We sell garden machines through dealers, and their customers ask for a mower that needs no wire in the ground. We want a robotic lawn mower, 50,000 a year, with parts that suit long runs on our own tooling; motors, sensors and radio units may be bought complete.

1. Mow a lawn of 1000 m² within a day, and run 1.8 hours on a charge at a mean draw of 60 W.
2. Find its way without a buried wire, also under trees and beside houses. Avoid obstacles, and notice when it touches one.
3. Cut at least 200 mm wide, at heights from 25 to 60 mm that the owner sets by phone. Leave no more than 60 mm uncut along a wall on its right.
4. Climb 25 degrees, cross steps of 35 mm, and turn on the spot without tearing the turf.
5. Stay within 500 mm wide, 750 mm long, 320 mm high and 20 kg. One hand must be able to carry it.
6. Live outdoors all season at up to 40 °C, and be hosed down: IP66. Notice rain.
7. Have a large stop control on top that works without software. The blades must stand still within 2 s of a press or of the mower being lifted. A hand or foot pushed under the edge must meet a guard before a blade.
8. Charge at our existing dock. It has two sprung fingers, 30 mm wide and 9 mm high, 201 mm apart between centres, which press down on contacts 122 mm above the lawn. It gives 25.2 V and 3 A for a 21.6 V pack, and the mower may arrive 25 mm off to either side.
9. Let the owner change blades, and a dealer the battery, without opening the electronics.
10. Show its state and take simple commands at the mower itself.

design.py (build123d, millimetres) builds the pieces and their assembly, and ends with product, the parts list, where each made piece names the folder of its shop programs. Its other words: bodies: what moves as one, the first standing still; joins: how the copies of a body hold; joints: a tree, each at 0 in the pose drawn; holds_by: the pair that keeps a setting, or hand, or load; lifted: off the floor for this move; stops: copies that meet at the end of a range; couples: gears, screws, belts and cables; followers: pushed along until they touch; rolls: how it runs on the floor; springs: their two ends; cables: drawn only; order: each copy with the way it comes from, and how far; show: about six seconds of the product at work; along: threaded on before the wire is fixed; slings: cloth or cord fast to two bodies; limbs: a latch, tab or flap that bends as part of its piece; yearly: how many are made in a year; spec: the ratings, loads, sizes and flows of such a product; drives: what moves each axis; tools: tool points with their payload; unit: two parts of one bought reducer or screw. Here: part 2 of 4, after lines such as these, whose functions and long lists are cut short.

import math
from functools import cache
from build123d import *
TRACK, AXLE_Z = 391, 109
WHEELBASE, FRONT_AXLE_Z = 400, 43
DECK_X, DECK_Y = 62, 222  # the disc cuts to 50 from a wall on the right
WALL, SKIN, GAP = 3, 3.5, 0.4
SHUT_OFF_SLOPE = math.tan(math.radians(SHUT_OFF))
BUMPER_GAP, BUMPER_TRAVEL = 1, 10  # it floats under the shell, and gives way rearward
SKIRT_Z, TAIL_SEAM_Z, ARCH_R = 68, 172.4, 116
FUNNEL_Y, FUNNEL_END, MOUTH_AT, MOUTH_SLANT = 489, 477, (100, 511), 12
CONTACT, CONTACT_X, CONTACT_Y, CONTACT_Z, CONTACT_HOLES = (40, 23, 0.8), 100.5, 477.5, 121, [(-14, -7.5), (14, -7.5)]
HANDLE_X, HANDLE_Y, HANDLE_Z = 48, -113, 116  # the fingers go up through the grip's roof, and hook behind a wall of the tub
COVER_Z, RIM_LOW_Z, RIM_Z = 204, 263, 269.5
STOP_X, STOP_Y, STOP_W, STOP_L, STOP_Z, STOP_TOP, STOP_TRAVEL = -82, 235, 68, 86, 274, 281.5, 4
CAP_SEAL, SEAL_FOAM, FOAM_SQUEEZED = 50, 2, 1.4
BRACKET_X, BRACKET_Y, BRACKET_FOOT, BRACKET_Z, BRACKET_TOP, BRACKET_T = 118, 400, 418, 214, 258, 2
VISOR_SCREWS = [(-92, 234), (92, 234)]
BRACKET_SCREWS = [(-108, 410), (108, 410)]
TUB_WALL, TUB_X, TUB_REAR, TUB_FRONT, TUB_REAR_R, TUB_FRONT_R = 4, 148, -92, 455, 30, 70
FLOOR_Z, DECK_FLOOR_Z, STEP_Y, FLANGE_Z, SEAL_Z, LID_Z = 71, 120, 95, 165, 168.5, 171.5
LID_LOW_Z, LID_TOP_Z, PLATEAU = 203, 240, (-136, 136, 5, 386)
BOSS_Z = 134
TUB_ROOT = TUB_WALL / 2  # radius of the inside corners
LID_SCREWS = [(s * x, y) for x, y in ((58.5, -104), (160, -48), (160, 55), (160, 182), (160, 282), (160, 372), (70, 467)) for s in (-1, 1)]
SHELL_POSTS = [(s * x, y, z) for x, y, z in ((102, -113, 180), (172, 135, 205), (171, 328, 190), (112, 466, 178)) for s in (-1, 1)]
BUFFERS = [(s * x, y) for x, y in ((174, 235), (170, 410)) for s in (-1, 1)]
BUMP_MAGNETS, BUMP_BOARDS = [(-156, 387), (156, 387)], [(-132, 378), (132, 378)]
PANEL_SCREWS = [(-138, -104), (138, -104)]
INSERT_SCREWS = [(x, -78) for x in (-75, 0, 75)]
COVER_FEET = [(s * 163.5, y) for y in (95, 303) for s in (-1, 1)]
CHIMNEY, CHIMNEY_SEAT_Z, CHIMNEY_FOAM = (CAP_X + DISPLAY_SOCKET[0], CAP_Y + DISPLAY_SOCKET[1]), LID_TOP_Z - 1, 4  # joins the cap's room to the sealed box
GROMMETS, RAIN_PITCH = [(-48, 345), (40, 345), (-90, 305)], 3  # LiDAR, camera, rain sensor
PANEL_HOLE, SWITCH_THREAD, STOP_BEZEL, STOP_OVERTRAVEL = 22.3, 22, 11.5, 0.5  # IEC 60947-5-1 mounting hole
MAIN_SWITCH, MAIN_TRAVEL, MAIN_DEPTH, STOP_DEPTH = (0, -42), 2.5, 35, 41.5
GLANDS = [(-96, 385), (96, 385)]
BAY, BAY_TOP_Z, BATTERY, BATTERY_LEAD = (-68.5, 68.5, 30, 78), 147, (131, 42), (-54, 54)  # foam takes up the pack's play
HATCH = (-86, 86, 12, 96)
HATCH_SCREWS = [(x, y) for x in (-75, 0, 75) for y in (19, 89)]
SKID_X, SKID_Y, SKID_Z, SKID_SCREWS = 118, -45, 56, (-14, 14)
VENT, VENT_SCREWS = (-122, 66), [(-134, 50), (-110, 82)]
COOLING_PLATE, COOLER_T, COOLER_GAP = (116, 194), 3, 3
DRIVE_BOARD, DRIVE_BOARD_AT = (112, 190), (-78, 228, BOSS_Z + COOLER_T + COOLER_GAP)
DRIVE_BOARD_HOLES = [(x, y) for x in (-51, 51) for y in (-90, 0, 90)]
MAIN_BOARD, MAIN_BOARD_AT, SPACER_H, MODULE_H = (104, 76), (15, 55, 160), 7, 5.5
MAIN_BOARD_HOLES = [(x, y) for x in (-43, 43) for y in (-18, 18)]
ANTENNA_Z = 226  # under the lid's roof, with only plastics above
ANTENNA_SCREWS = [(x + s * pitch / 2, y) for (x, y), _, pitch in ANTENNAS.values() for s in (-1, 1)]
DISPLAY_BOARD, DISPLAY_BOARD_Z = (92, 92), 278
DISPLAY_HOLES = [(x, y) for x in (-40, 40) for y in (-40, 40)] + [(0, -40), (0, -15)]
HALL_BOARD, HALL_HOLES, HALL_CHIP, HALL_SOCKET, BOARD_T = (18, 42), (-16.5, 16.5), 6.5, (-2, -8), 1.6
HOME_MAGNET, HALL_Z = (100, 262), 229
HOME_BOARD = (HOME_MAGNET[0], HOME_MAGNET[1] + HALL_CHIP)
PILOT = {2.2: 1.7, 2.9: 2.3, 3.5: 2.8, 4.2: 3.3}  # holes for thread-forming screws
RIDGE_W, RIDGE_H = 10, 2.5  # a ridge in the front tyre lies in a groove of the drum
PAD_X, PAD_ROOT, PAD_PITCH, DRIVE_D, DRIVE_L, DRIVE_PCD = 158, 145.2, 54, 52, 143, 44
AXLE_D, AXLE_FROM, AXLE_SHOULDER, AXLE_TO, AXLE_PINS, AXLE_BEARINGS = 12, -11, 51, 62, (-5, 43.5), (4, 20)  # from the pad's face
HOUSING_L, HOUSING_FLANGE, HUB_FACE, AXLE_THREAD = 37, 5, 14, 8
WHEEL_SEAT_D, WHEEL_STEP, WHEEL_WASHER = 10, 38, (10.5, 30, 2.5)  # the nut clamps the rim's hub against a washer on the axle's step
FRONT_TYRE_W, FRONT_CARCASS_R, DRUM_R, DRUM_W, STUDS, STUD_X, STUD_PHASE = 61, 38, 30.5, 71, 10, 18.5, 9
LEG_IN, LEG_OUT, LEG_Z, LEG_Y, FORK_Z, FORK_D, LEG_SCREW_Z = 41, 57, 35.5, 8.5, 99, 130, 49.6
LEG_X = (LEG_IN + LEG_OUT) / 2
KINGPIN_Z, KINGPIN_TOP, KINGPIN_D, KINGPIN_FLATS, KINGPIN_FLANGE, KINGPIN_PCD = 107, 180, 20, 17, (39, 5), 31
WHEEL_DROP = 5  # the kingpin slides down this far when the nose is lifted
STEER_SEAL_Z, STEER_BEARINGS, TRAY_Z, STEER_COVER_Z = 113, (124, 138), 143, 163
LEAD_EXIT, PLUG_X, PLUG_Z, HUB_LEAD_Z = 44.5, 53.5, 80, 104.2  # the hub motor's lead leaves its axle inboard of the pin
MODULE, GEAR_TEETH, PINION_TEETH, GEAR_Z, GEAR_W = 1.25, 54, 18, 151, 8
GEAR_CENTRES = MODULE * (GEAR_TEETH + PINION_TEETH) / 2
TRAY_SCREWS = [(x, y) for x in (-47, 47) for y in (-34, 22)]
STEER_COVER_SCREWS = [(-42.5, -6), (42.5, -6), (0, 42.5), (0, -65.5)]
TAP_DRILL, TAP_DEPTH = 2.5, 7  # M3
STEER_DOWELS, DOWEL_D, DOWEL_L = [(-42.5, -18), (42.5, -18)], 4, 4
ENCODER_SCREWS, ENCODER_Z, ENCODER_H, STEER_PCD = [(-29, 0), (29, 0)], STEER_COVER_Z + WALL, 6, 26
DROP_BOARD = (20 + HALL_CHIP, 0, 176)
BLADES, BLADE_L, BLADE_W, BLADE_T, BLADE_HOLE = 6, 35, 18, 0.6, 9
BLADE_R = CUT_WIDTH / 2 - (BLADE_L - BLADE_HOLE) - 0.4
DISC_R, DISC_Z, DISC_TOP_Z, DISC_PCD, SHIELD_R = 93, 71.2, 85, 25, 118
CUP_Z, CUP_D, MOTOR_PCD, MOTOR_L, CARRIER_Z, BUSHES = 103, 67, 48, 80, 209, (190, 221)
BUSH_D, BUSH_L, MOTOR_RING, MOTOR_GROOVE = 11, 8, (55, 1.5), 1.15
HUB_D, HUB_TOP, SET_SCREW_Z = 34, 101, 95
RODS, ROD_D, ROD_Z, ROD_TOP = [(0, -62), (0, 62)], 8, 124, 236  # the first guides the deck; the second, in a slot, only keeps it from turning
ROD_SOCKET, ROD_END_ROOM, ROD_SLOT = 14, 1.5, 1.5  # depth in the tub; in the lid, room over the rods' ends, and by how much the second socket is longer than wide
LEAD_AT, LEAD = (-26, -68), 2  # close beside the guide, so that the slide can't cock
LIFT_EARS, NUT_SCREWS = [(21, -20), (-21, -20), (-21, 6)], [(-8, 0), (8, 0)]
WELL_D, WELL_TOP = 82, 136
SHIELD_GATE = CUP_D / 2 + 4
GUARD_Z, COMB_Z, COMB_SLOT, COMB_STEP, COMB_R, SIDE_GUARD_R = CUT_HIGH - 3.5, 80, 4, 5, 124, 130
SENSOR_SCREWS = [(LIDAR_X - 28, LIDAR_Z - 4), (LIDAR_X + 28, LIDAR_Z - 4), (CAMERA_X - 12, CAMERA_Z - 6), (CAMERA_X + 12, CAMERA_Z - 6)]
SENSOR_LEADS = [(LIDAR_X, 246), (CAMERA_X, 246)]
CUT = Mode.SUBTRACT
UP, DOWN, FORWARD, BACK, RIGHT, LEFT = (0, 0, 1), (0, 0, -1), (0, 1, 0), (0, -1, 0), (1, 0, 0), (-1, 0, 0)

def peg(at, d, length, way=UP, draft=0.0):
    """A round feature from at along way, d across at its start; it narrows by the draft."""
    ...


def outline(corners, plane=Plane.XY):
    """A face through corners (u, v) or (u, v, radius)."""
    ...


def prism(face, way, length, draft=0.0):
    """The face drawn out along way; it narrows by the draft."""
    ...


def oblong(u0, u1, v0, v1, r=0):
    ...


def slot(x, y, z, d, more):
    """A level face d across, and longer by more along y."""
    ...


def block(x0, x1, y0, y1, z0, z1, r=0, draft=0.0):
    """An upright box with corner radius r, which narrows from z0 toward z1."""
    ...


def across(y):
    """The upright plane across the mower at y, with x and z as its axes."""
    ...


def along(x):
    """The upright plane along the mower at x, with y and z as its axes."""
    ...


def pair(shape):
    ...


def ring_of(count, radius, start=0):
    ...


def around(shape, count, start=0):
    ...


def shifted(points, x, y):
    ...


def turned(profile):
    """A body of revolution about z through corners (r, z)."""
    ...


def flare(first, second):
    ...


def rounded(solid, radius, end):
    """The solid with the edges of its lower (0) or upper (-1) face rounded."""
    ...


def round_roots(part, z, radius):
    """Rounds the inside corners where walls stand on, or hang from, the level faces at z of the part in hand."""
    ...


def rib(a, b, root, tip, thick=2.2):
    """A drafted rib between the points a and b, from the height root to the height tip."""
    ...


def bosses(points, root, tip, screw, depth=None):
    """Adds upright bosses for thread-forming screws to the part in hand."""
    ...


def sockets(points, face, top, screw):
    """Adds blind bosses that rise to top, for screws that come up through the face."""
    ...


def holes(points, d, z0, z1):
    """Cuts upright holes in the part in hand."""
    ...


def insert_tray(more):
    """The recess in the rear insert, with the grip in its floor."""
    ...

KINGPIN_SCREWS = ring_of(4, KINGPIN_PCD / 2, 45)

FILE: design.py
def make_fork():
    top, pad_r, rib_z = FORK_Z + WALL, KINGPIN_FLANGE[0] / 2, KINGPIN_Z + 4.5
    with BuildPart() as fork:
        add(peg((0, 0, top), FORK_D, WALL, DOWN, 1))
        toe = outline([(LEG_IN - 1, LEG_Z, 5.5), (LEG_OUT + 1, LEG_Z), (LEG_OUT + 1, top), (LEG_IN - 1, top)], across(-30))
        add(pair(block(LEG_IN - 0.3, LEG_OUT + 0.3, -LEG_Y - 0.6, LEG_Y + 0.6, FORK_Z + 1, LEG_Z, 1.5, 0.52) & prism(toe, FORWARD, 60)))
        # a web tapers down each leg's front, and a box stands on its back; the right box is the cable duct
        add(pair(block(LEG_IN - 0.2, LEG_X + 2.4, 0, 20, FORK_Z + 1, 47, 1.5, 0.6) & web_room(0)))
        add([block(-LEG_OUT - 0.2, -LEG_X - 1, -14, 0, FORK_Z + 1, 55.5, 1.5, 0.6), block(LEG_X + 2.6, LEG_OUT + 3.6, -14, 8, FORK_Z + 1, 55.5, 1.5, 0.6)])
        round_roots(fork, FORK_Z, WALL / 2)
        # pad and pilot for the kingpin's flange, ribs, the lead's channel and the stop lug
        add(turned([(pad_r - 2, top - 1), (pad_r - 1.8, KINGPIN_Z), (pad_r + 0.2, KINGPIN_Z), (pad_r + 0.2, KINGPIN_Z + 1), (pad_r + 0.6, KINGPIN_Z + 1.5),
                    (pad_r + 1.9, KINGPIN_Z + 1.5), (pad_r + 2.1, top - 1)]))
        add([rib(a, b, top - 1, rib_z, 2.8) for a, b in zip(ring_of(8, pad_r + 1, 22.5), ring_of(8, 53, 22.5))])
        round_roots(fork, top, WALL / 2)
        add([peg((x, y, KINGPIN_Z), 9.4, KINGPIN_Z - top + 1, DOWN, -1) for x, y in KINGPIN_SCREWS])
        add([rib((pad_r + 1, s * 3.2), (LEG_IN + 2, s * 3.2), top - 1, KINGPIN_Z + 1, 2.2) for s in (-1, 1)])
        add(block(10, LEG_IN, -2.1, 2.1, top, rib_z, 0, -0.6), mode=CUT)
        add(block(-4.5, 4.5, 58, 62, top - 1, DECK_FLOOR_Z - 1, 1, 1))
        holes(KINGPIN_SCREWS, 4.5, FORK_Z - 1, KINGPIN_Z + 1)
        add(fork_pockets(), mode=CUT)
        add(pair(block(LEG_IN - 2, LEG_OUT - 2.5, -4.13, 4.13, LEG_Z - 1, FRONT_AXLE_Z + 5, 0, 0.52)), mode=CUT)
        # the lead and its plug go up the right leg before the axle is pushed home; both legs drain here
        add(pair(block(LEG_IN - 2, LEAD_EXIT + 3.7, -4.13, 4.13, LEG_Z - 1, 60, 0, 0.52)), mode=CUT)
        add([hole for side in fork_cross_holes() for hole in side], mode=CUT)
    return fork.part


def web_room(wall):
    return prism(outline([(-30, 40), (LEG_Y - 0.3 - wall, 40), (LEG_Y - 0.3 - wall, 47), (19 - wall, FORK_Z + 5), (-30, FORK_Z + 5)], along(-70)), RIGHT, 140)


def fork_pockets():
    """The legs are closed tubes, cored from above."""
    top = FORK_Z + WALL
    web = (block(LEG_IN + 2.4, LEG_X, 0, 20, top, 57, 0.8, 0.6) & web_room(2.5)).solid()
    web = web.fillet(1.25, web.edges().filter_by(lambda e: e.length > 30).sort_by(Axis.Y)[-2:])
    lean = outline([(LEG_IN + 2.5, 64), (LEG_IN + 2.5 + 12 * SHUT_OFF_SLOPE, 52), (LEG_IN, 52), (LEG_IN, 64)], across(-7))  # where the lead's window opens
    return [*pair(block(LEG_IN + 2.2, LEG_OUT - 2.5, -6.1, 6.1, top, 52.5, 1.5, 0.6) - prism(lean, FORWARD, 14)), *pair(web),
            block(LEG_X + 5, LEG_OUT + 1, -11.5, 0, top, 58.5, 1, 0.6), block(LEG_X, LEG_OUT + 1, -5.5, 5.5, top, 58.5, 1, 0.6),
            block(2.3 - LEG_OUT, -LEG_X - 3.4, -11.5, 0, top, 58.5, 0.5, 0.52)]


def fork_cross_holes():
    """For the axle's pins, from the front, and for the covers' screws, from behind."""
    return [[peg((x, -9, FRONT_AXLE_Z), 3.95, 120, FORWARD) for x in (-LEG_X, LEG_X)], [peg((x, -3, LEG_SCREW_Z), PILOT[2.2], 120, BACK) for x in (-LEG_X, LEG_X)]]


def make_leg_cover():
    with BuildPart() as cover:
        with BuildSketch():
            with Locations((0, -3.3)):
                SlotOverall(17, 10, rotation=90)
        extrude(amount=1.6, taper=3)
        Hole(1.2)
    return cover.part


def skid_body():
    high = FLOOR_Z - SKID_Z
    side = outline([(-30, 0), (high * SHUT_OFF_SLOPE - 30, -high), (22, -high, 6), (36, 0)], along(-20))
    return prism(side, RIGHT, 40) & block(-16.5, 16.5, -31, 40, 0, -high, 2, 1)


def skid_pockets():
    return [block(x0, x1, -32, -23, 1, 2.5 - FLOOR_Z + SKID_Z, 0.8, 1) for x0, x1 in ((-14, -6.5), (-4, 4), (6.5, 14))]


def make_skid():
    high = FLOOR_Z - SKID_Z
    with BuildPart() as skid:
        add(skid_body())
        add(skid_pockets(), mode=CUT)
        inside = prism(outline([(-30, 1), (-30, 3 - high), (20.8, 3 - high), (32.9, 1)], along(-20)), RIGHT, 40)
        add([block(*pocket, 1, -high, 0.8, 1) & inside for pocket in ((-13.5, -7.8, -20, 40), (7.8, 13.5, -20, 40), (-5.8, 5.8, -6, 6), (-5.8, 5.8, 21.6, 40))], mode=CUT)
        add([peg((0, y, -high - 1), 11, high - 2, UP, 1) for y in SKID_SCREWS], mode=CUT)
        holes([(0, y) for y in SKID_SCREWS], 4.6, -5, 1)
    return skid.part


def plan(more, z):
    """The outline of the sealed box, grown by more."""
    x, rear, front = TUB_X + more, TUB_REAR - more, TUB_FRONT + more
    return outline([(-x, rear, TUB_REAR_R + more), (x, rear, TUB_REAR_R + more), (x, front, TUB_FRONT_R + more), (-x, front, TUB_FRONT_R + more)], Plane.XY.offset(z))


def ear(x, y, r, z0, z1):
    """A tongue from the flange out to a screw."""
    if abs(x) > TUB_X:
        inner, outer = math.copysign(TUB_X - 25, x), x + math.copysign(r, x)
        return block(min(inner, outer), max(inner, outer), y - r, y + r, z0, z1, r - 1, 1)
    inner, outer = y - math.copysign(40, y), y + math.copysign(r, y)
    return block(x - r, x + r, min(inner, outer), max(inner, outer), z0, z1, r - 1, 1)


@cache
def tub_body(depth):
    """The tub's outside, or its room, with the step over the cutting deck. Outside, the step's foot stays square for the hatch."""
    body = prism(plan(-depth, LID_Z), DOWN, LID_Z - FLOOR_Z - depth, 1)
    step = [(STEP_Y - depth - 0.4, 60), (STEP_Y - depth + 0.6, DECK_FLOOR_Z + depth, 3 + depth), (500, DECK_FLOOR_Z + depth), (500, 60)]
    body = (body - prism(outline(step, along(-200)), RIGHT, 400)).solid()
    low = body.edges().filter_by(lambda e: e.bounding_box().max.Z < DECK_FLOOR_Z + depth + 0.1)
    crossing = low.filter_by(lambda e: e.length > TUB_X and abs(e.center().Y - STEP_Y) < 10).sort_by(Axis.Z)
    return body.fillet(TUB_ROOT if depth else TUB_WALL, [e for e in low if e not in crossing[bool(depth):]])


PAD_SCREWS = [(u * PAD_PITCH / 2, v * PAD_PITCH / 2) for u in (-1, 1) for v in (-1, 1)]
BUMP_BOSSES = [(x, y + v) for x, y in BUMP_BOARDS for v in HALL_HOLES]
LID_BOSSES = [(HOME_BOARD[0] + u, HOME_BOARD[1]) for u in HALL_HOLES]
SKID_BOSSES = [(s * SKID_X, SKID_Y + v) for s in (-1, 1) for v in SKID_SCREWS]
LEAD_X, LEAD_Y = DECK_X + LEAD_AT[0], DECK_Y + LEAD_AT[1]


def drive_port():
    return peg((TUB_X - 8, 0, AXLE_Z), DRIVE_D + 0.6, 20, RIGHT, -0.55)


def make_tub():
    floor, deck, wall_x = FLOOR_Z + TUB_WALL, DECK_FLOOR_Z + TUB_WALL, PAD_ROOT
    with BuildPart() as tub:
        add([tub_body(0), prism(plan(7, FLANGE_Z), UP, LID_Z - FLANGE_Z, 1)])
        round_roots(tub, FLANGE_Z, TUB_ROOT)
        add([ear(x, y, 6, FLANGE_Z, SEAL_Z) for x, y in LID_SCREWS + PANEL_SCREWS] + [ear(x, y, 10.5, FLANGE_Z, SEAL_Z) for x, y, *_ in BUFFERS + SHELL_POSTS])
        add([peg((x, y, FLANGE_Z + 1), 10.4, LID_Z - FLANGE_Z - 1, UP, 1) for x, y in LID_SCREWS])
        add([tub_body(TUB_WALL), rounded((prism(plan(4.5, LID_Z), DOWN, LID_Z - SEAL_Z, 1) - prism(plan(-0.5, SEAL_Z), UP, 4, 1)).solid(), 0.5, 0)], mode=CUT)
        # walls of the battery bay, the well for the motor cup and the collar for the steering housing
        x0, x1, y0, y1 = BAY
        add(rounded(block(x0 - 3.5, x1 + 3.5, y0 - 3.5, y1 + 3.5, FLOOR_Z + 1, BAY_TOP_Z + 3.5, 7.5, 1), TUB_ROOT + 3.5, -1))
        add([peg((DECK_X, DECK_Y, deck - 1), WELL_D + 0.2, WELL_TOP - deck + 1, UP, 0.6), peg((0, WHEELBASE, deck - 1), 53.4, TRAY_Z - deck + 1, UP, 0.6)])
        for z in (floor, deck):
            round_roots(tub, z, TUB_ROOT)
        holes(LID_SCREWS + BUFFERS, 4.6, FLANGE_Z - 1, LID_Z + 1)
        sockets(PANEL_SCREWS, FLANGE_Z, FLANGE_Z + 15, 4.2)
        # posts for the shell
        add([peg((x, y, FLANGE_Z + 1), 18.4, z - FLANGE_Z - 1, UP, 1) for x, y, z in SHELL_POSTS])
        add([peg((x, y, FLANGE_Z), 12, z - FLANGE_Z - TUB_WALL, UP, 1) for x, y, z in SHELL_POSTS], mode=CUT)
        holes([p[:2] for p in SHELL_POSTS], 4.6, FLANGE_Z, LID_TOP_Z)
        # pads for the wheel drives, each with a seat for an O-ring
        add(pair(peg((PAD_X, 0, AXLE_Z), DRIVE_D + 9, PAD_X - wall_x, LEFT, -1)))
        fillet(tub.edges(Select.NEW), TUB_ROOT)
        add([s for u, v in PAD_SCREWS for s in pair(peg((PAD_X, u, AXLE_Z + v), 9.2, PAD_X - wall_x, LEFT, -1))])
        bores = [drive_port(), peg((PAD_X - 1.6, 0, AXLE_Z), DRIVE_D + 5, 3, RIGHT), *(peg((PAD_X, u, AXLE_Z + v), PILOT[4.2], 12.5, LEFT) for u, v in PAD_SCREWS)]
        add([s for shape in bores for s in pair(shape)], mode=CUT)
        # floor ribs
        add([rib((s * x, TUB_REAR + 2.8), (s * x, -32), floor - 1, floor + 14, 2.6) for s in (-1, 1) for x in (38, 98)])
        add([rib((-wall_x + 1.5, y), (wall_x - 1.5, y), floor - 1, floor + 7, 2.6) for y in (-68, -10, 8)])
        add([rib((x, STEP_Y + 4), (x, 322), deck - 1, deck + 6, 2.6) for x in (-105, -60, -16, 122)])
        add([rib((-wall_x + 0.5, y), (wall_x - 0.5, y), deck - 1, deck + 6, 2.6) for y in (300, 342)])
        # the carrying handle: a box that stands on the rear grip's roof, open downward; and ribs that end the bumper's travel
        handle = block(-HANDLE_X - TUB_WALL, HANDLE_X + TUB_WALL, HANDLE_Y - 5, TUB_REAR + 3, FLANGE_Z, HANDLE_Z, 6, 0.6)
        handle += block(-HANDLE_X - TUB_WALL, HANDLE_X + TUB_WALL, HANDLE_Y - 5, TUB_REAR - 6, FLANGE_Z, SEAL_Z, 6, 1)
        add(handle.cut(rounded(block(-HANDLE_X, HANDLE_X, HANDLE_Y, TUB_REAR + 9, HANDLE_Z, FLANGE_Z, 3, 0.6), TUB_ROOT, -1), tub_body(TUB_WALL), *insert_tray(WALL + 0.08)))
        add([rib((x, TUB_FRONT - 3.5), (x, FUNNEL_END - WALL - BUMPER_TRAVEL + 0.4), FLANGE_Z + 1, CONTACT_Z + 6, 3.4) for x in (-92, -82, 82, 92)])
        # battery bay, open downward
        add(rounded(block(*BAY, FLOOR_Z, BAY_TOP_Z, 4, 1), TUB_ROOT, -1), mode=CUT)
        holes([BATTERY_LEAD], 14, BAY_TOP_Z - 1, BAY_TOP_Z + 5)
        sockets(HATCH_SCREWS + VENT_SCREWS, FLOOR_Z, FLOOR_Z + 13.5, 3.5)
        sockets(INSERT_SCREWS + SKID_BOSSES, FLOOR_Z, FLOOR_Z + 13.5, 4.2)
        holes([VENT], 12, FLOOR_Z - 1, floor + 1)
        holes([MAIN_SWITCH], PANEL_HOLE, FLOOR_Z - 1, floor + 1)
        holes(GLANDS, 12.3, DECK_FLOOR_Z - 1, deck + 1)
        # well for the motor cup, with ribs that take a knock on the deck; sockets for the guide rods
        add(peg((DECK_X, DECK_Y, DECK_FLOOR_Z), WELL_D - 6.6, WELL_TOP - DECK_FLOOR_Z, UP, 0.6), mode=CUT)
        add([r.moved(Location((DECK_X, DECK_Y))) for r in around(rib((CUP_D / 2 + 1.7, 0), (WELL_D / 2 - 2, 0), WELL_TOP, DECK_FLOOR_Z, 3), 6)])
        mouth = ROD_Z + ROD_SOCKET
        add([peg((x, y, deck - 1), ROD_D + 6.8, mouth - deck + 1, UP, 1) for x, y in shifted(RODS, DECK_X, DECK_Y)])
        add([turned([(0, ROD_Z), (ROD_D / 2 - 0.04, ROD_Z), (ROD_D / 2 - 0.04, mouth - 1), (ROD_D / 2 + 1.2, mouth + 0.5), (0, mouth + 0.5)])
             .moved(Location((x, y))) for x, y in shifted(RODS, DECK_X, DECK_Y)], mode=CUT)
        # seat and posts for the steering housing, and the fork's stops
        add([peg((0, WHEELBASE, DECK_FLOOR_Z), 45.2, TRAY_Z - DECK_FLOOR_Z, UP, 0.6), peg((0, WHEELBASE, TRAY_Z - 1.6), 49.2, 2)], mode=CUT)
        add(pair(block(55, 67, WHEELBASE - 10.7, WHEELBASE - 7.5, DECK_FLOOR_Z + 1, DECK_FLOOR_Z - 10, 1, 1)))
        add(pair(rib((60, WHEELBASE - 22), (60, WHEELBASE - 9), DECK_FLOOR_Z + 1, DECK_FLOOR_Z - 9.5, 2.8)))
        bosses(shifted(TRAY_SCREWS, 0, WHEELBASE), deck - 1, TRAY_Z, 4.2)
        bosses(shifted(LIFT_EARS, LEAD_X, LEAD_Y), deck - 1, BOSS_Z, 3.5, 11.5)
        bosses(shifted(DRIVE_BOARD_HOLES, *DRIVE_BOARD_AT[:2]) + BUMP_BOSSES, deck - 1, BOSS_Z, 2.9)
        bosses(shifted(MAIN_BOARD_HOLES, *MAIN_BOARD_AT[:2]), BAY_TOP_Z + 2.5, MAIN_BOARD_AT[2], 2.9, 10)
    return tub.part


def lid_body(depth):
    x0, x1, y0, y1 = PLATEAU
    low = prism(plan(-0.5 - depth, LID_Z), UP, LID_LOW_Z - LID_Z - depth, 2)
    high = block(x0 + depth, x1 - depth, y0 + depth, y1 - depth, LID_LOW_Z - 8, LID_TOP_Z - depth, 30 - depth, 2)
    return [s.fillet(6 - depth, s.edges().group_by(Axis.Z)[-1]) for s in (low, high)]


def make_lid():
    roof = LID_TOP_Z - SKIN
    with BuildPart() as lid:
        add([*lid_body(0), prism(plan(7, LID_Z), UP, SKIN, 1)])
        for z in (LID_Z + SKIN, LID_LOW_Z):
            round_roots(lid, z, SKIN / 2)
        add([ear(x, y, r, LID_Z, LID_Z + SKIN) for points, r in ((LID_SCREWS, 6), (COVER_FEET, 7)) for x, y in points])
        add(lid_body(SKIN), mode=CUT)
        sockets(LID_SCREWS, LID_Z, LID_Z + 16.5, 4.2)
        add([rib((PLATEAU[0] + 2.5, y), (PLATEAU[1] - 2.5, y), roof + 1, roof - 6, 2.2) for y in (70, 120, 205, 322)])
        add([rib((x, TUB_REAR + 8), (x, PLATEAU[2] + 1), LID_LOW_Z - 2, LID_LOW_Z - 8, 2.2) for x in (-90, -45, 45, 90)])
        # posts for the top cover, outside the seal
        add([peg((x, y, COVER_Z), 10.4, COVER_Z - LID_Z - 1, DOWN, -1) for x, y in COVER_FEET])
        add([r for x, y in COVER_FEET[1::2] for r in pair(rib((TUB_X - 3, y), (x - 3, y), LID_Z + 1, LID_LOW_Z - 7, 2.6))])
        add([peg((x, y, LID_Z), 6, COVER_Z - 14 - LID_Z, UP, 1) for x, y in COVER_FEET] + [peg((x, y, COVER_Z), PILOT[4.2], 15, DOWN, 0.52) for x, y in COVER_FEET], mode=CUT)
        holes(GROMMETS, 10, roof - 1, LID_TOP_Z + 1)
        holes([(STOP_X, STOP_Y)], PANEL_HOLE, roof - 1, LID_TOP_Z + 1)
        holes([CHIMNEY], 14, roof - 1, LID_TOP_Z + 1)
        holes([CHIMNEY], 30.4, CHIMNEY_SEAT_Z, LID_TOP_Z + 1)
        bosses(LID_BOSSES, roof + 1, HALL_Z, 2.9, 9)
        bosses(ANTENNA_SCREWS, roof + 1, ANTENNA_Z, 2.9, 10)
        bosses(BRACKET_SCREWS, LID_LOW_Z - 1, BRACKET_Z, 3.5, 12)
        # a round socket for the first guide rod and a slot for the second, both with room over the rod's end
        for (x, y), play in zip(shifted(RODS, DECK_X, DECK_Y), (0, ROD_SLOT)):
            add(prism(slot(x, y, roof + 1, ROD_D + 6, play), DOWN, 7, 1))
            add([prism(slot(x, y, ROD_TOP + ROD_END_ROOM, ROD_D + 0.1, play), DOWN, 8), prism(slot(x, y, roof - 6, ROD_D + 2.1, play), UP, 1.2, 45)], mode=CUT)
    return lid.part


def make_main_seal():
    with BuildPart() as seal:
        add(prism(plan(3.7, 0), UP, 3.75))
        add(prism(plan(0.4, 0), UP, 3.75), mode=CUT)
    return seal.part


def hatch_frame(more, z0, z1):
    x0, x1, y0, y1 = BAY
    return block(x0 - 6 - more, x1 + 6 + more, y0 - 6 - more, y1 + 6 + more, z0, z1, 9 + more) - block(x0 - 1 + more, x1 + 1 - more, y0 - 1 + more, y1 + 1 - more, z0, z1, 4 - more)


def make_battery_hatch():
    with BuildPart() as hatch:
        add(block(*HATCH, FLOOR_Z, SKIRT_Z, 6, 1))
        add(hatch_frame(0.4, FLOOR_Z - FOAM_SQUEEZED, FLOOR_Z + 1), mode=CUT)
        add(pair(block(78, 85, 30, 81, SKIRT_Z + 1, SKID_Z, 2, 3)))
        add(pair(block(80.3, 82.7, 32.5, 78.5, FLOOR_Z + 1, SKID_Z + 2.5, 0.8, 1)), mode=CUT)
        add([rib((x, BAY[2] + 1), (x, BAY[3] - 1), SKIRT_Z + 1, 60, 1.9) for x in (-59, -36, -12, 12, 36, 59)])
        holes(HATCH_SCREWS, 3.9, SKIRT_Z - 1, FLOOR_Z + 1)
    return hatch.part


def make_hatch_seal():
    with BuildPart() as seal:
        add(hatch_frame(0, 0, SEAL_FOAM))
    return seal.part


def make_vent_cover():
    with BuildPart() as cover:
        add(block(-163.5, -100, 41, 91, FLOOR_Z, 62, 7, 3))
        add(rounded(block(-161, -102.5, 43.5, 88.5, FLOOR_Z, 64.5, 4.5, 3), 1.25, 0), mode=CUT)
        add([peg((x, y, FLOOR_Z), 11.6, 8, DOWN, -1) for x, y in VENT_SCREWS])
        add([peg((x, y, 61), 7.8, SKIRT_Z - 61, UP, 1) for x, y in VENT_SCREWS], mode=CUT)
        holes(VENT_SCREWS, 3.9, 61, FLOOR_Z + 1)
        add([block(x, x + 2.5, 60, 82, 61, 66, 1) for x in (-156, -150, -144)], mode=CUT)
    return cover.part


def make_sensor_bracket():
    with BuildPart() as bracket:
        with BuildSketch(along(-BRACKET_X)):
            Polygon((BRACKET_Y - BRACKET_T, BRACKET_TOP), (BRACKET_Y - BRACKET_T, BRACKET_Z), (BRACKET_FOOT, BRACKET_Z), (BRACKET_FOOT, BRACKET_Z + BRACKET_T),
                    (BRACKET_Y, BRACKET_Z + BRACKET_T), (BRACKET_Y, BRACKET_TOP), align=None)
        extrude(amount=2 * BRACKET_X, dir=RIGHT)
        for z, radius in ((BRACKET_Z, 2 * BRACKET_T), (BRACKET_Z + BRACKET_T, BRACKET_T)):
            fillet(bracket.edges().filter_by(Axis.X).filter_by_position(Axis.Z, z - 0.1, z + 0.1).sort_by(Axis.Y)[0], radius)
        add([peg((x, BRACKET_Y + 1, z), d, 5, BACK) for points, d in BRACKET_HOLES for x, z in points], mode=CUT)
        holes(BRACKET_SCREWS, 3.9, BRACKET_Z - 1, BRACKET_Z + 3)
    return bracket.part


BRACKET_HOLES = [(VISOR_SCREWS, 3.9), (SENSOR_SCREWS, 3.4), (SENSOR_LEADS, 12)]
SPREADER, SPREADER_X = (150, 48, 2), 26  # black, and reaching past the board into free air
SPREADER_HOLES = shifted(MAIN_BOARD_HOLES, -SPREADER_X, 0)


def plate(size, radius, points, d):
    with BuildPart() as part:
        with BuildSketch():
            RectangleRounded(*size[:2], radius)
            with Locations(*points):
                Circle(d / 2, mode=CUT)
        extrude(amount=size[2])
    return part.part


def make_contact():
    return plate(CONTACT, 3, CONTACT_HOLES, 3.2)


def make_heat_spreader():
    return plate(SPREADER, 4, SPREADER_HOLES, 3.2)


def make_cooling_plate():
    return plate((*COOLING_PLATE, COOLER_T), 3, DRIVE_BOARD_HOLES, 3.6)


def make_drive_board():
    return plate((*DRIVE_BOARD, BOARD_T), 3, DRIVE_BOARD_HOLES, 3.2)


def make_computer_board():
    return plate((*MAIN_BOARD, BOARD_T), 3, MAIN_BOARD_HOLES, 3.2)


def make_display_board():
    return plate((*DISPLAY_BOARD, BOARD_T), 3, DISPLAY_HOLES, 3.2)


def make_hall_board():
    return plate((*HALL_BOARD, BOARD_T), 3, [(0, v) for v in HALL_HOLES], 3.2)


# ---- Rear drive, about z with z = 0 at the tub's pad
PRESS, LIGHT_PRESS, SHAFT_PRESS, END_FLOAT = 0.02, 0.01, 0.01, 0.3  # an N7 and an M7 bore, a k5 shaft, and the gap before the motor's spigot
HOUSING_BORES = [(28 - LIGHT_PRESS, AXLE_BEARINGS[1] + 8), (24, HOUSING_L - 2), (16, HOUSING_L)]  # 6001 bearings, 12 x 24 x 6 lip seal, way out


def make_drive_housing(cast=False):
    """cast: as it leaves the die, with stock on the flange and in the bores."""
    stock = 0.5 * cast
    with BuildPart() as housing:
        add(block(-34, 34, -34, 34, -stock, HOUSING_FLANGE, 7, 3))
        add(peg((0, 0, HOUSING_FLANGE), 36, HOUSING_L - HOUSING_FLANGE, UP, 1.2))
        gusset = prism(outline([(16, HOUSING_FLANGE - 1), (31, HOUSING_FLANGE - 1), (16, 21)], across(-2)), FORWARD, 4) & block(14, 33, -1.7, 1.7, HOUSING_FLANGE - 1, 22, 0, 2)
        add(around(gusset, 4, 45))
        start = -stock
        for d, end in HOUSING_BORES:
            add(peg((0, 0, start), d - stock, end - start - stock * (end < HOUSING_L), UP, 1.2 * cast), mode=CUT)
            start = end - stock
        if not cast:
            add(peg((0, 0, 0), HOUSING_BORES[0][0] + 1, 0.6, UP, 45), mode=CUT)
            holes(PAD_SCREWS + ring_of(4, DRIVE_PCD / 2), 4.5, -1, HOUSING_FLANGE + 0.01)
    return housing.part


COLLAR_D, AXLE_R = 15, (AXLE_D + SHAFT_PRESS) / 2
AXLE_PROFILE = [(AXLE_D / 2 - 0.5, AXLE_FROM), (AXLE_R, AXLE_FROM + 0.5), (AXLE_R, AXLE_BEARINGS[0] + 8), (COLLAR_D / 2, AXLE_BEARINGS[0] + 8),
                (COLLAR_D / 2, AXLE_BEARINGS[1]), (AXLE_R, AXLE_BEARINGS[1]), (AXLE_R, WHEEL_STEP - 1), (AXLE_D / 2 - 0.2, WHEEL_STEP),
                (WHEEL_SEAT_D / 2, WHEEL_STEP), (WHEEL_SEAT_D / 2, AXLE_SHOULDER - 0.5), (WHEEL_SEAT_D / 2 - 0.5, AXLE_SHOULDER),
                (AXLE_THREAD / 2, AXLE_SHOULDER), (AXLE_THREAD / 2, AXLE_TO - 1), (AXLE_THREAD / 2 - 1, AXLE_TO)]
RELIEF_D, RELIEF_W = 6.2, 2


def make_axle():
    with BuildPart() as axle:
        with BuildSketch(Plane.XZ):
            Polygon((0, AXLE_FROM), *AXLE_PROFILE, (0, AXLE_TO), align=None)
            with Locations((RELIEF_D / 2, AXLE_SHOULDER)):
                Rectangle(3, RELIEF_W, align=Align.MIN, mode=CUT)
        revolve(axis=Axis.Z)
        add([peg((-8, 0, z), 4, 16, RIGHT) for z in AXLE_PINS], mode=CUT)
    return axle.part


# ---- Steering, about z through the kingpin
KINGPIN_BORE, KINGPIN_MOUTH, CIRCLIP_Z, CIRCLIP_D, HUB_Z = 12, 18, GEAR_Z + GEAR_W + WHEEL_DROP, 19, STEER_BEARINGS[1] + 9
KINGPIN_R, FLATS_Z, FLANGE_TOP = KINGPIN_D / 2 - 0.015, HUB_Z - 1, KINGPIN_Z + KINGPIN_FLANGE[1]  # an f6 shaft, greased, which slides in its bearings
KINGPIN_PROFILE = [(KINGPIN_FLANGE[0] / 2, KINGPIN_Z), (KINGPIN_FLANGE[0] / 2, FLANGE_TOP), (12, FLANGE_TOP), (12, STEER_BEARINGS[0] - 1), (11.6, STEER_BEARINGS[0]),
                   (KINGPIN_R, STEER_BEARINGS[0]), (KINGPIN_R, KINGPIN_TOP - 0.6), (KINGPIN_D / 2 - 0.6, KINGPIN_TOP)]
RING_Z, RING_H = CIRCLIP_Z + 1.4, 11  # the encoder's ring is tall enough to face its reader over the whole drop

def double_d(d, flats, z0, z1):
    return peg((0, 0, z0), d, z1 - z0) & block(-d, d, -flats / 2, flats / 2, z0, z1)


def make_kingpin():
    with BuildPart() as kingpin:
        with BuildSketch(Plane.XZ):
            Polygon((KINGPIN_BORE / 2, KINGPIN_Z + (KINGPIN_MOUTH - KINGPIN_BORE) / 2), (KINGPIN_MOUTH / 2, KINGPIN_Z), *KINGPIN_PROFILE, (KINGPIN_BORE / 2, KINGPIN_TOP), align=None)
            with Locations((CIRCLIP_D / 2, CIRCLIP_Z)):
                Rectangle(2, 1.3, align=Align.MIN, mode=CUT)  # groove for a DIN 471 circlip
        revolve(axis=Axis.Z)
        with Locations(*[(0, s * (KINGPIN_FLATS / 2 + 2), FLATS_Z) for s in (-1, 1)]):
            Box(20, 4, 40, align=(Align.CENTER, Align.CENTER, Align.MIN), mode=CUT)
        holes(KINGPIN_SCREWS, 4, KINGPIN_Z, FLANGE_TOP)
    return kingpin.part


TRAY_TOP, SHOULDER_R = TRAY_Z + WALL + 1, 17
# seats for a 24 x 38 x 7 lip seal and two 6904 bearings, from each mouth inward
LOWER_SEATS = [(19.6, STEER_SEAL_Z), (19, STEER_SEAL_Z + 0.8), (19, STEER_SEAL_Z + 7), (18.5 - PRESS / 2, STEER_SEAL_Z + 7), (18.5 - PRESS / 2, STEER_BEARINGS[0] + 9),
               (SHOULDER_R, STEER_BEARINGS[0] + 9), (SHOULDER_R, STEER_BEARINGS[1])]
UPPER_SEAT = [(19.1, TRAY_TOP), (18.5 - PRESS / 2, TRAY_TOP - 0.6), (18.5 - PRESS / 2, STEER_BEARINGS[1])]
CORED_SEATS = [(18.3, STEER_SEAL_Z), (18, STEER_BEARINGS[0] + 8.6), (16.7, STEER_BEARINGS[0] + 8.6), (16.6, STEER_BEARINGS[1] + 0.4), (18, STEER_BEARINGS[1] + 0.4), (18.2, TRAY_TOP)]


def make_steering_housing(cast=False):
    """cast: as it leaves the die, with stock in the seats."""
    floor = TRAY_Z + WALL
    with BuildPart() as housing:
        add(block(-54, 54, -72, 50, TRAY_Z, floor, 12, 1))
        add(block(-41, 41, -64, 41, floor, STEER_COVER_Z, 32, 1))
        add(block(-37.7, 37.7, -60.7, 37.7, STEER_COVER_Z, floor, 29, 1), mode=CUT)
        add([peg((0, 0, TRAY_Z), 44.2, TRAY_Z - STEER_SEAL_Z, DOWN, 0.6), peg((0, 0, floor), 43, 1, UP, 1)])
        with BuildSketch(Plane.XZ):
            Polygon((0, STEER_SEAL_Z), *(CORED_SEATS if cast else LOWER_SEATS + UPPER_SEAT[::-1]), (0, TRAY_TOP), align=None)
        revolve(axis=Axis.Z, mode=CUT)
        holes(TRAY_SCREWS, 4.6, TRAY_Z - 1, floor + 1)
        add([peg((x, y, STEER_COVER_Z), 7.4, STEER_COVER_Z - floor + 1, DOWN, -1) for x, y in STEER_COVER_SCREWS + STEER_DOWELS])
        if not cast:
            bore = [(0, -DOWEL_L - 3.5), (DOWEL_D / 2, -DOWEL_L - 2.3), (DOWEL_D / 2, 0), (0, 0)]
            add([turned(bore).moved(Location((x, y, STEER_COVER_Z))) for x, y in STEER_DOWELS], mode=CUT)
            holes(STEER_COVER_SCREWS, 3, STEER_COVER_Z - TAP_DEPTH, STEER_COVER_Z)
            point = [(0, -TAP_DEPTH - 2), (TAP_DRILL / 2, -TAP_DEPTH - 1.25), (TAP_DRILL / 2, 0), (0, 0)]
            add([turned(point).moved(Location((x, y, STEER_COVER_Z))) for x, y in STEER_COVER_SCREWS], mode=CUT)
    return housing.part


DROP_BOSSES = [(DROP_BOARD[0], v) for v in HALL_HOLES]


def make_steering_cover():
    top = STEER_COVER_Z + WALL
    with BuildPart() as cover:
        add(block(-41, 41, -64, 41, STEER_COVER_Z, top, 30, 1))
        add([block(-50, 50, -24, 0, STEER_COVER_Z, top, 5, 1), block(-6, 6, -71.5, 49.5, STEER_COVER_Z, top, 5, 1)])
        add([make_dowel(DOWEL_D - 0.08, DOWEL_L + 1).moved(Location((x, y, STEER_COVER_Z - DOWEL_L))) for x, y in STEER_DOWELS])
        # the encoder's bosses hang over the gear's rim, and keep it down when the kingpin rises
        add([peg((x, y, STEER_COVER_Z), 6.6, STEER_COVER_Z - GEAR_Z - GEAR_W - 0.5, DOWN, 1) for x, y in ENCODER_SCREWS])
        add([peg((x, y, top), PILOT[2.9], 8, DOWN, 0.52) for x, y in ENCODER_SCREWS], mode=CUT)
        bosses(DROP_BOSSES, top - 1, DROP_BOARD[2], 2.9, 9.5)
        holes([(0, 0)], 30, STEER_COVER_Z - 1, top + 1)
        holes([(0, -GEAR_CENTRES)], 16.1, STEER_COVER_Z - 1, top + 1)
        holes(shifted(ring_of(4, STEER_PCD / 2, 45), 0, -GEAR_CENTRES), 3.4, STEER_COVER_Z - 1, top + 1)
        holes(STEER_COVER_SCREWS, 3.4, STEER_COVER_Z - 1, top + 1)
    return cover.part


def gear_face(teeth, z, phase):
    """Involute teeth at 20 degrees, with 0.3 of backlash in the pair."""
    pitch = MODULE * teeth / 2
    base, root, tip = pitch * math.cos(math.radians(20)), pitch - 1.25 * MODULE, pitch + MODULE
    involute = lambda r: math.sqrt(max(r * r / base / base - 1, 0)) - math.acos(min(base / r, 1))
    half = lambda r: (math.pi * MODULE / 2 - 0.15) / (2 * pitch) + involute(pitch) - involute(r)
    start, edges = max(base, root), []
    for middle in (math.radians(phase) + 2 * math.pi * k / teeth for k in range(teeth)):
        at = lambda r, angle: Vector(r * math.cos(middle + angle), r * math.sin(middle + angle), z)
        for side in (-1, 1):
            edges.append(Edge.make_three_point_arc(*(at(r, side * half(r)) for r in (start, (start + tip) / 2, tip))))
            if start > root:
                edges.append(Edge.make_line(at(root, side * half(root)), at(start, side * half(start))))
        edges += [Edge.make_line(at(tip, -half(tip)), at(tip, half(tip))), Edge.make_line(at(root, half(root)), at(root, 2 * math.pi / teeth - half(root)))]
    return Face(Wire(edges))


def make_steering_gear():
    top, rim = GEAR_Z + GEAR_W, MODULE * GEAR_TEETH / 2 - 4.3
    with BuildPart() as gear:
        extrude(gear_face(GEAR_TEETH, GEAR_Z, -90), GEAR_W, dir=UP)
        add(peg((0, 0, GEAR_Z), 24, GEAR_Z - HUB_Z, DOWN, 1))
        for z, way in ((GEAR_Z, UP), (top, DOWN)):
            add(peg((0, 0, z), 2 * rim, 2.5, way, 2) - peg((0, 0, z), 25, 2.5, way, -2), mode=CUT)
        add(double_d(KINGPIN_D + 0.2, KINGPIN_FLATS + 0.2, HUB_Z - 1, top + 1), mode=CUT)
    return gear.part


def d_shaft(d, flat, z0, z1):
    return peg((0, 0, z0), d, z1 - z0) - block(flat - d / 2, d, -d, d, z0, z1)


PINION_Z, PINION_W, PINION_BORE = GEAR_Z - 0.5, GEAR_W + 1, (8.04, 7.04)  # the flat drives it; retaining compound keeps it on


def make_pinion():
    with BuildPart() as pinion:
        extrude(gear_face(PINION_TEETH, PINION_Z, 90 + 180 / PINION_TEETH), PINION_W, dir=UP)
        add(d_shaft(*PINION_BORE, PINION_Z, PINION_Z + PINION_W), mode=CUT)
    return pinion.part


# ---- Cutting deck, about z through the disc
def make_carrier():
    top, magnet, (guide, steady) = CARRIER_Z + WALL, (HOME_MAGNET[0] - DECK_X, HOME_MAGNET[1] - DECK_Y), RODS
    with BuildPart() as carrier:
        with BuildSketch(Plane.XY.offset(CARRIER_Z)):
            Circle(47)
            for (x, y), width in ((guide, 20), (steady, 20), (LEAD_AT, 28), (magnet, 16)):
                with Locations((x / 2, y / 2)):
                    SlotCenterToCenter(math.hypot(x, y), width, rotation=math.degrees(math.atan2(y, x)))
            Polygon((0, 0), LEAD_AT, guide, align=None)
            Polygon((-9.5, guide[1]), (9.5, guide[1]), (36, -22), (-36, -22), align=None)
        extrude(amount=WALL)
        add(peg((0, 0, CUP_Z), CUP_D, top - CUP_Z, UP, -0.6))
        round_roots(carrier, CARRIER_Z, WALL / 2)
        add([peg((*guide, CARRIER_Z + 1), 17, length, way, 1) for length, way in ((CARRIER_Z + 1 - BUSHES[0], DOWN), (BUSHES[1] + BUSH_L - CARRIER_Z - 1, UP))])
        add(peg((*steady, CARRIER_Z + 1), 16, 10, UP, 1))
        add(pair(rib((5.2, guide[1] + 4), (28.8, -18.8), top - 1, top + 14, 2.6)) + [rib((0, 33), (0, steady[1] - 6), top - 1, top + 7, 2.4)])
        round_roots(carrier, top, 1.2)
        add([rib((LEAD_AT[0] * 0.44, LEAD_AT[1] * 0.44), (LEAD_AT[0] * 0.83, LEAD_AT[1] * 0.83), top - 1, top + 10, 2.4),
             rib((LEAD_AT[0] * 0.8, LEAD_AT[1] * 0.8), (-6.5, guide[1] + 2), top - 1, top + 9.5, 2.4)])
        add(rounded(peg((0, 0, CUP_Z + WALL), CUP_D - 6.4, 130, UP, -0.6), 0.8, 0), mode=CUT)
        holes([(0, 0)], 26.1, CUP_Z - 1, CUP_Z + 4)
        holes(ring_of(6, MOTOR_PCD / 2, 30), 4.5, CUP_Z - 1, CUP_Z + 4)
        add(rounded(tube(MOTOR_RING[0] - 0.4, MOTOR_RING[0] + 3.8, CUP_Z + WALL - MOTOR_GROOVE, CUP_Z + WALL).solid(), 0.4, 0), mode=CUT)  # O-ring under the motor, outside its screws
        for z, way in ((BUSHES[0], UP), (BUSHES[1] + BUSH_L, DOWN)):
            add([peg((*guide, z), BUSH_D + 0.05, BUSH_L, way, 0.52), peg((*guide, CARRIER_Z), ROD_D + 1, abs(z - CARRIER_Z), -Vector(way), -0.52)], mode=CUT)
        add(block(-4.25, 4.25, steady[1] - 5, steady[1] + 5, CARRIER_Z + 11, CARRIER_Z, 4, 0.52), mode=CUT)
        holes([LEAD_AT], 10.4, CARRIER_Z - 1, top + 1)
        holes(shifted(NUT_SCREWS, *LEAD_AT), 3.3, CARRIER_Z - 1, top + 1)
        add(peg((*magnet, CARRIER_Z + 1), 6.8, 6, DOWN, 1))
        round_roots(carrier, CARRIER_Z, 1.2)
        add(peg((*magnet, top), PILOT[2.9], 8, DOWN, 0.52), mode=CUT)
    return carrier.part


CUP_NECK_D = CUP_D + 2 * (CARRIER_Z - 5 - CUP_Z) * math.tan(math.radians(0.6))
BELLOWS_Z, BELLOWS_TOP = DECK_FLOOR_Z + TUB_WALL + TUB_ROOT, CARRIER_Z - WALL / 2  # its collars end where the well's and the cup's roots begin
BELLOWS_COLLAR, FOLD_WALL, FOLDS = 2, 1.6, 4


def bellows_line():
    """The inner face of the bellows. A hose clip squeezes each collar by a fifth."""
    low, high = WELL_TOP + 1, CARRIER_Z - 10
    folds = [(48 if k % 2 else 39, low + (high - low) * k / (2 * FOLDS)) for k in range(1, 2 * FOLDS)]
    return [(WELL_D / 2 - 0.4, BELLOWS_Z), (WELL_D / 2 - 0.4, low), *folds, (CUP_NECK_D / 2 - 0.4, high), (CUP_NECK_D / 2 - 0.4, BELLOWS_TOP)]


def make_bellows():
    inner = bellows_line()
    with BuildPart() as bellows:
        with BuildSketch(Plane.XZ):
            Polygon(*inner, *[(r + (FOLD_WALL if 1 < k < len(inner) - 2 else BELLOWS_COLLAR), z) for k, (r, z) in enumerate(reversed(inner))], align=None)
        revolve(axis=Axis.Z)
    return bellows.part


BUSH_PROFILE = [(BUSH_D / 2 - 0.4, BUSH_L), (BUSH_D / 2, BUSH_L - 0.4), (BUSH_D / 2, 0)]


def make_guide_bush():
    """Knurled outside, and set into the carrier hot."""
    with BuildPart() as bush:
        with BuildSketch(Plane.XZ):
            Polygon((ROD_D / 2 + 0.05, 0), *BUSH_PROFILE[::-1], (ROD_D / 2 + 0.05, BUSH_L), align=None)
        revolve(axis=Axis.Z)
    return bush.part


def make_guide_rod():
    with BuildPart() as rod:
        Cylinder(ROD_D / 2, ROD_TOP - ROD_Z, align=(Align.CENTER, Align.CENTER, Align.MIN))
        chamfer(rod.edges().filter_by(GeomType.CIRCLE), 0.5)
    return rod.part


def sector(inner, outer, half_angle, z):
    """A flat band round the deck's right side."""
    with BuildSketch(Plane.XY.offset(z)) as band:
        Circle(outer)
        Circle(inner, mode=CUT)
        Polygon((0, 0), *ring_of(1, 2 * outer, -half_angle), *ring_of(1, 2 * outer, half_angle), align=None, mode=Mode.INTERSECT)
    return band.sketch.face()


def make_shield():
    top = 90
    with BuildPart() as shield:
        add(turned([(HUB_D / 2 + 1, CUP_Z), (35, CUP_Z), (63, top), (SHIELD_R - 3, top), (SHIELD_R - 0.1, top - 3), (SHIELD_R, COMB_Z), (SHIELD_R - 0.2, GUARD_Z), (SHIELD_R - 4.1, GUARD_Z),
                    (SHIELD_R - 4.35, top - 3, 2), (62.3, top - 3), (34.3, CUP_Z - 3), (HUB_D / 2 + 1, CUP_Z - 3)]))
        add(peg((SHIELD_GATE, 0, CUP_Z), 6, 3.5, DOWN, -3) - turned([(0, CUP_Z - 2), (34.6, CUP_Z - 2), (62.6, top - 2), (0, top - 2)]))  # pad for the gate, clear of the motor's cup
        fin = prism(outline([(42, 98.5), (42, CUP_Z), (110, top + 2), (110, top - 1), (63, top - 1)], across(-2)), FORWARD, 4) & rib((41, 0), (111, 0), top - 2, CUP_Z + 1, 2.4)
        add(around(fin, 12, 15))
        # combs at front and rear let the grass in, but no child's finger; a fin backs each tooth against stones
        gap = block(SHIELD_R - 6, SHIELD_R + 2, -COMB_SLOT / 2, COMB_SLOT / 2, GUARD_Z - 1, COMB_Z, 0, 1)
        add([gap.rotate(Axis.Z, middle + COMB_STEP * (k + 0.5)) for middle in (90, 270) for k in range(-9, 9)], mode=CUT)
        root = lambda z, reach, thick: outline(oblong(SHIELD_R - 3, reach, -thick / 2, thick / 2), Plane.XY.offset(z))
        back = flare(root(GUARD_Z + 0.5, SHIELD_R - 1, 2.4), root(COMB_Z, COMB_R, 2.8)) + flare(root(COMB_Z, COMB_R, 2.8), root(top - 2.5, SHIELD_R - 1, 2.5))
        add([back.rotate(Axis.Z, middle + COMB_STEP * k) for middle in (90, 270) for k in range(-8, 9)])
        # a second wall on the side that lies near the hem
        band = sector(SHIELD_R - 3.5, SIDE_GUARD_R, 40, COMB_Z)
        add([prism(band, UP, top - COMB_Z, 1), prism(band, DOWN, COMB_Z - GUARD_Z, 1)])
        add(rounded(prism(sector(SHIELD_R - 0.3, SIDE_GUARD_R - 2.9, 38.7, GUARD_Z), UP, top - 3 - GUARD_Z, 0.6), WALL / 2, -1), mode=CUT)
        holes(ring_of(3, MOTOR_PCD / 2, 90), 4.5, CUP_Z - 4, CUP_Z + 1)
        holes(ring_of(3, MOTOR_PCD / 2, 30), 8, CUP_Z - 4, CUP_Z + 1)
    return shield.part


HUB_PILOT_D, HUB_NECK_D, HUB_FLANGE, SHAFT_D = 14, 20, 6, 8
SHAFT_L, END_THREAD = 22, 9  # a screw in the shaft's end draws the hub up against its collar; the disc turns the way that tightens it
HUB_END_Z, HUB_SEAT, HUB_HOLE = DISC_TOP_Z - 6, 18, 4.5
DISC_SCREWS = ring_of(3, DISC_PCD / 2, 60)
HUB_PROFILE = [(HUB_PILOT_D / 2 - 0.4, HUB_END_Z), (HUB_PILOT_D / 2, HUB_END_Z + 0.4), (HUB_PILOT_D / 2, DISC_TOP_Z), (HUB_D / 2, DISC_TOP_Z),
               (HUB_D / 2, DISC_TOP_Z + HUB_FLANGE), (HUB_NECK_D / 2, DISC_TOP_Z + HUB_FLANGE), (HUB_NECK_D / 2, HUB_TOP - 0.5), (HUB_NECK_D / 2 - 0.5, HUB_TOP)]


def make_disc_hub():
    floor, drill_r = HUB_TOP - HUB_SEAT, SHAFT_D / 2 - 0.1
    with BuildPart() as hub:
        with BuildSketch(Plane.XZ):
            Polygon((HUB_HOLE / 2, HUB_END_Z), *HUB_PROFILE, (SHAFT_D / 2, HUB_TOP), (SHAFT_D / 2, floor), (drill_r, floor), (drill_r, floor - 0.6),
                    (HUB_HOLE / 2, floor - 1.6), align=None)
        revolve(axis=Axis.Z)
        holes(DISC_SCREWS, 4, DISC_TOP_Z - 1, DISC_TOP_Z + HUB_FLANGE)
        add(peg((0, 0, SET_SCREW_Z), 4, HUB_NECK_D, RIGHT), mode=CUT)
    return hub.part


def make_disc():
    top, pivots = DISC_Z + 8, ring_of(BLADES, BLADE_R)
    with BuildPart() as disc:
        with BuildSketch(Plane.XZ):
            Polygon((HUB_PILOT_D / 2 + 0.05, DISC_TOP_Z), (25, DISC_TOP_Z), (47, DISC_Z + 3), (DISC_R - 2.7, DISC_Z + 3), (DISC_R - 2.5, top), (DISC_R - 0.2, top), (DISC_R, DISC_Z),
                    (46.3, DISC_Z), (24.3, DISC_TOP_Z - 3), (HUB_PILOT_D / 2 + 0.05, DISC_TOP_Z - 3), align=None)
        revolve(axis=Axis.Z)
        add([peg((x, y, DISC_Z + 1), 10.6, 8, UP, 1) for x, y in pivots])
        add(around(rib((37, 0), (DISC_R - 1.5, 0), DISC_Z + 1, top - 0.5, 2.2) - turned([(0, 60), (48, 60), (48, DISC_Z + 0.5), (25, DISC_TOP_Z - 1.5), (0, DISC_TOP_Z - 1.5)]), BLADES))
        add(peg((0, 0, DISC_Z + 1), 132, 6, UP, 1) - peg((0, 0, DISC_Z + 1), 127.6, 6, UP, -1))
        holes(pivots, 5, DISC_Z - 1, DISC_Z + 7)
        holes(DISC_SCREWS, 4.4, DISC_TOP_Z - 4, DISC_TOP_Z + 1)
    return disc.part


BLADE_BORE, BEVEL = 6.3, 17


def make_blade():
    land = BLADE_T / math.tan(math.radians(BEVEL))
    with BuildPart() as blade:
        with BuildSketch(along(-BLADE_HOLE)):
            Polygon((-BLADE_W / 2, 0), (BLADE_W / 2, 0), (BLADE_W / 2 - land, BLADE_T), (land - BLADE_W / 2, BLADE_T), align=None)
        extrude(amount=BLADE_L)
        Hole(BLADE_BORE / 2)
    return blade.part


def tube(bore, outside, z0, z1):
    with BuildPart() as part:
        with BuildSketch(Plane.XY.offset(z0)):
            Circle(outside / 2)
            if bore:
                Circle(bore / 2, mode=CUT)
        extrude(amount=z1 - z0)
    return part.part


def make_ring(bore, outside, width, inner):
    """A bearing's inner or outer ring, chamfered on its seat."""
    seat, free, edge = (bore / 2, outside / 2, 0.3) if inner else (outside / 2, bore / 2, -0.3)
    return turned([(free, 0), (seat + edge, 0), (seat, 0.3), (seat, width - 0.3), (seat + edge, width), (free, width)])


@cache
def make_screw(kind, d, length):
    """The head stands on z = 0, the shank points down."""
    head, high, crown = {"TAPPING": (1.9 * d, 0.83 * d, 0.62 * d), "ISO4762": (1.5 * d + 1, d, 0.68 * d + 0.4), "ISO7380": (1.9 * d, 0.55 * d, 0.45 * d)}[kind]
    point, tip = (0.8 * d, 0.1 * d) if kind == "TAPPING" else (0.12 * d, 0.38 * d)
    with BuildPart() as screw:
        with BuildSketch(Plane.XZ):
            Polygon((0, -length), (tip, -length), (d / 2, point - length), (d / 2, 0), (head / 2, 0), (head / 2, high * {"TAPPING": 0.55, "ISO4762": 0.9, "ISO7380": 0.2}[kind]),
                    (crown, high), (0, high), align=None)
        revolve(axis=Axis.Z)
        with BuildSketch(Plane.XY.offset(high)):
            RegularPolygon(0.38 * d, 6)
        extrude(amount=-0.55 * high, mode=CUT)
    return screw.part


def make_set_screw():
    with BuildPart() as screw:
        add(turned([(0, -6), (1.55, -6), (2, -5.5), (2, 0), (0, 0)]))
        with BuildSketch():
            RegularPolygon(1, 6, major_radius=False)
        extrude(amount=-2.3, mode=CUT)
    return screw.part


def make_nut(d, flats, high):
    with BuildPart() as nut:
        with BuildSketch():
            RegularPolygon(flats / 2, 6, major_radius=False)
        extrude(amount=high)
        Hole(d / 2)
    return nut.part


def make_lock_nut():
    with BuildPart() as nut:
        add([make_nut(3, 5.5, 2.4), turned([(1.5, 2.4), (2.6, 2.4), (2.6, 3.4), (2.2, 4), (1.5, 4)])])
    return nut.part


def make_spring_pin(d, length):
    with BuildPart() as pin:
        add([make_dowel(d, length)])
        add([peg((0, 0, 0), 0.6 * d, length), block(0, d, -0.3, 0.3, 0, length)], mode=CUT)
    return pin.part


def make_switch(head, high, depth, button, travel):
    """A 22 mm panel switch: its head stands on z = 0, and its button runs in a bore."""
    bore, floor = button / 2 + 0.05, high - 8 - travel
    return turned([(0, -depth), (SWITCH_THREAD / 2, -depth), (SWITCH_THREAD / 2, 0), (head / 2, 0), (head / 2, high - 0.8), (head / 2 - 0.8, high), (bore, high), (bore, floor), (0, floor)])


def make_flange_nut():
    with BuildPart() as nut:
        add([make_nut(AXLE_THREAD, 13, 7), turned([(AXLE_THREAD / 2, 0), (8.9, 0), (8.9, 1.2), (6.1, 2.4), (6.1, 8.4), (5.2, 9.4), (AXLE_THREAD / 2, 9.4)])])
    return nut.part


def make_o_ring(bore, cord):
    with BuildPart() as ring:
        Torus((bore + cord) / 2, cord / 2)
    return ring.part


def make_dowel(d, length):
    return turned([(0, 0), (d / 2 - 0.4, 0), (d / 2, 0.4), (d / 2, length - 0.4), (d / 2 - 0.4, length), (0, length)])


def make_lip_seal(shaft, outside, width):
    return turned([(shaft / 2, 2), (shaft / 2 + 1.5, 0), (outside / 2, 0), (outside / 2, width), (outside / 2 - 1.5, width), (outside / 2 - 1.5, 1.5),
                   (shaft / 2 + 2.2, 1.5), (shaft / 2 + 2, 4.5), (shaft / 2, 4)])


def make_circlip():
    with BuildPart() as clip:
        add(tube(CIRCLIP_D, 24.4, 0, 1.2))
        add(block(-1.5, 1.5, 0, 15, -1, 2), mode=CUT)
    return clip.part


def make_wheel_motor():
    with BuildPart() as motor:
        add(turned([(0, -DRIVE_L), (21, -DRIVE_L), (24, -DRIVE_L + 3), (24, -48), (DRIVE_D / 2, -46), (DRIVE_D / 2, 0), (13.95, 0), (13.95, AXLE_BEARINGS[0] - END_FLOAT),
                    (11, AXLE_BEARINGS[0] - END_FLOAT), (11, -16), (0, -16)]))
        holes(ring_of(4, DRIVE_PCD / 2), 4, -10, 0)
    return motor.part


def make_wheel_motor_output():
    with BuildPart() as output:
        add(peg((0, 0, -15.9), 21.9, 19))
        holes([(0, 0)], AXLE_D + 0.1, AXLE_FROM - 0.5, 4)
        add(block(-12, 12, -2.03, 2.03, AXLE_PINS[0] - 2.5, 4), mode=CUT)
    return output.part


def make_hub_motor_stator():
    with BuildPart() as stator:
        Cylinder(7, 2 * LEG_IN - 0.6)
        Cylinder(25, 52)
        add(double_d(10, 8, 2.8 - LEG_OUT, LEG_OUT - 2.8))
        add([peg((0, -6, z), 4, 12, FORWARD) for z in (-LEG_X, LEG_X)], mode=CUT)
        add(peg((-3, 0, LEAD_EXIT), 4, 4, LEFT), mode=CUT)  # the lead comes up out of the hollow axle
    return stator.part


def make_hub_motor_drum():
    half = [(DRUM_R, FRONT_TYRE_W / 2), (DRUM_R - 0.5, FRONT_TYRE_W / 2), (DRUM_R - 1, DRUM_W / 2 - 1), (21, DRUM_W / 2 - 1), (21, DRUM_W / 2 + 0.5), (12, DRUM_W / 2 + 0.5),
            (11, DRUM_W / 2 + 2), (7.05, DRUM_W / 2 + 2), (7.05, 26.1), (25.3, 26.1)]
    with BuildPart() as drum:
        add(turned([*half, *[(r, -z) for r, z in reversed(half)]]))
        add(tube(2 * (DRUM_R - RIDGE_H), 2 * DRUM_R + 2, -RIDGE_W / 2 - 0.1, RIDGE_W / 2 + 0.1), mode=CUT)
        add(around(block(DRUM_R - RIDGE_H - 1, DRUM_R + 1.5, -2, 2, -FRONT_TYRE_W / 2, FRONT_TYRE_W / 2), 5))
    return drum.part


def make_steering_motor():
    """Its face is on z = 0 and its shaft points down."""
    with BuildPart() as motor:
        add(turned([(4.05, -2.5), (8, -2.5), (8, 0), (16, 0), (16, 32), (14, 33), (14, 67), (12, 69), (0, 69), (0, 12), (4.05, 12)]))
        holes(ring_of(4, STEER_PCD / 2, 45), 3, 0, 7)
    return motor.part
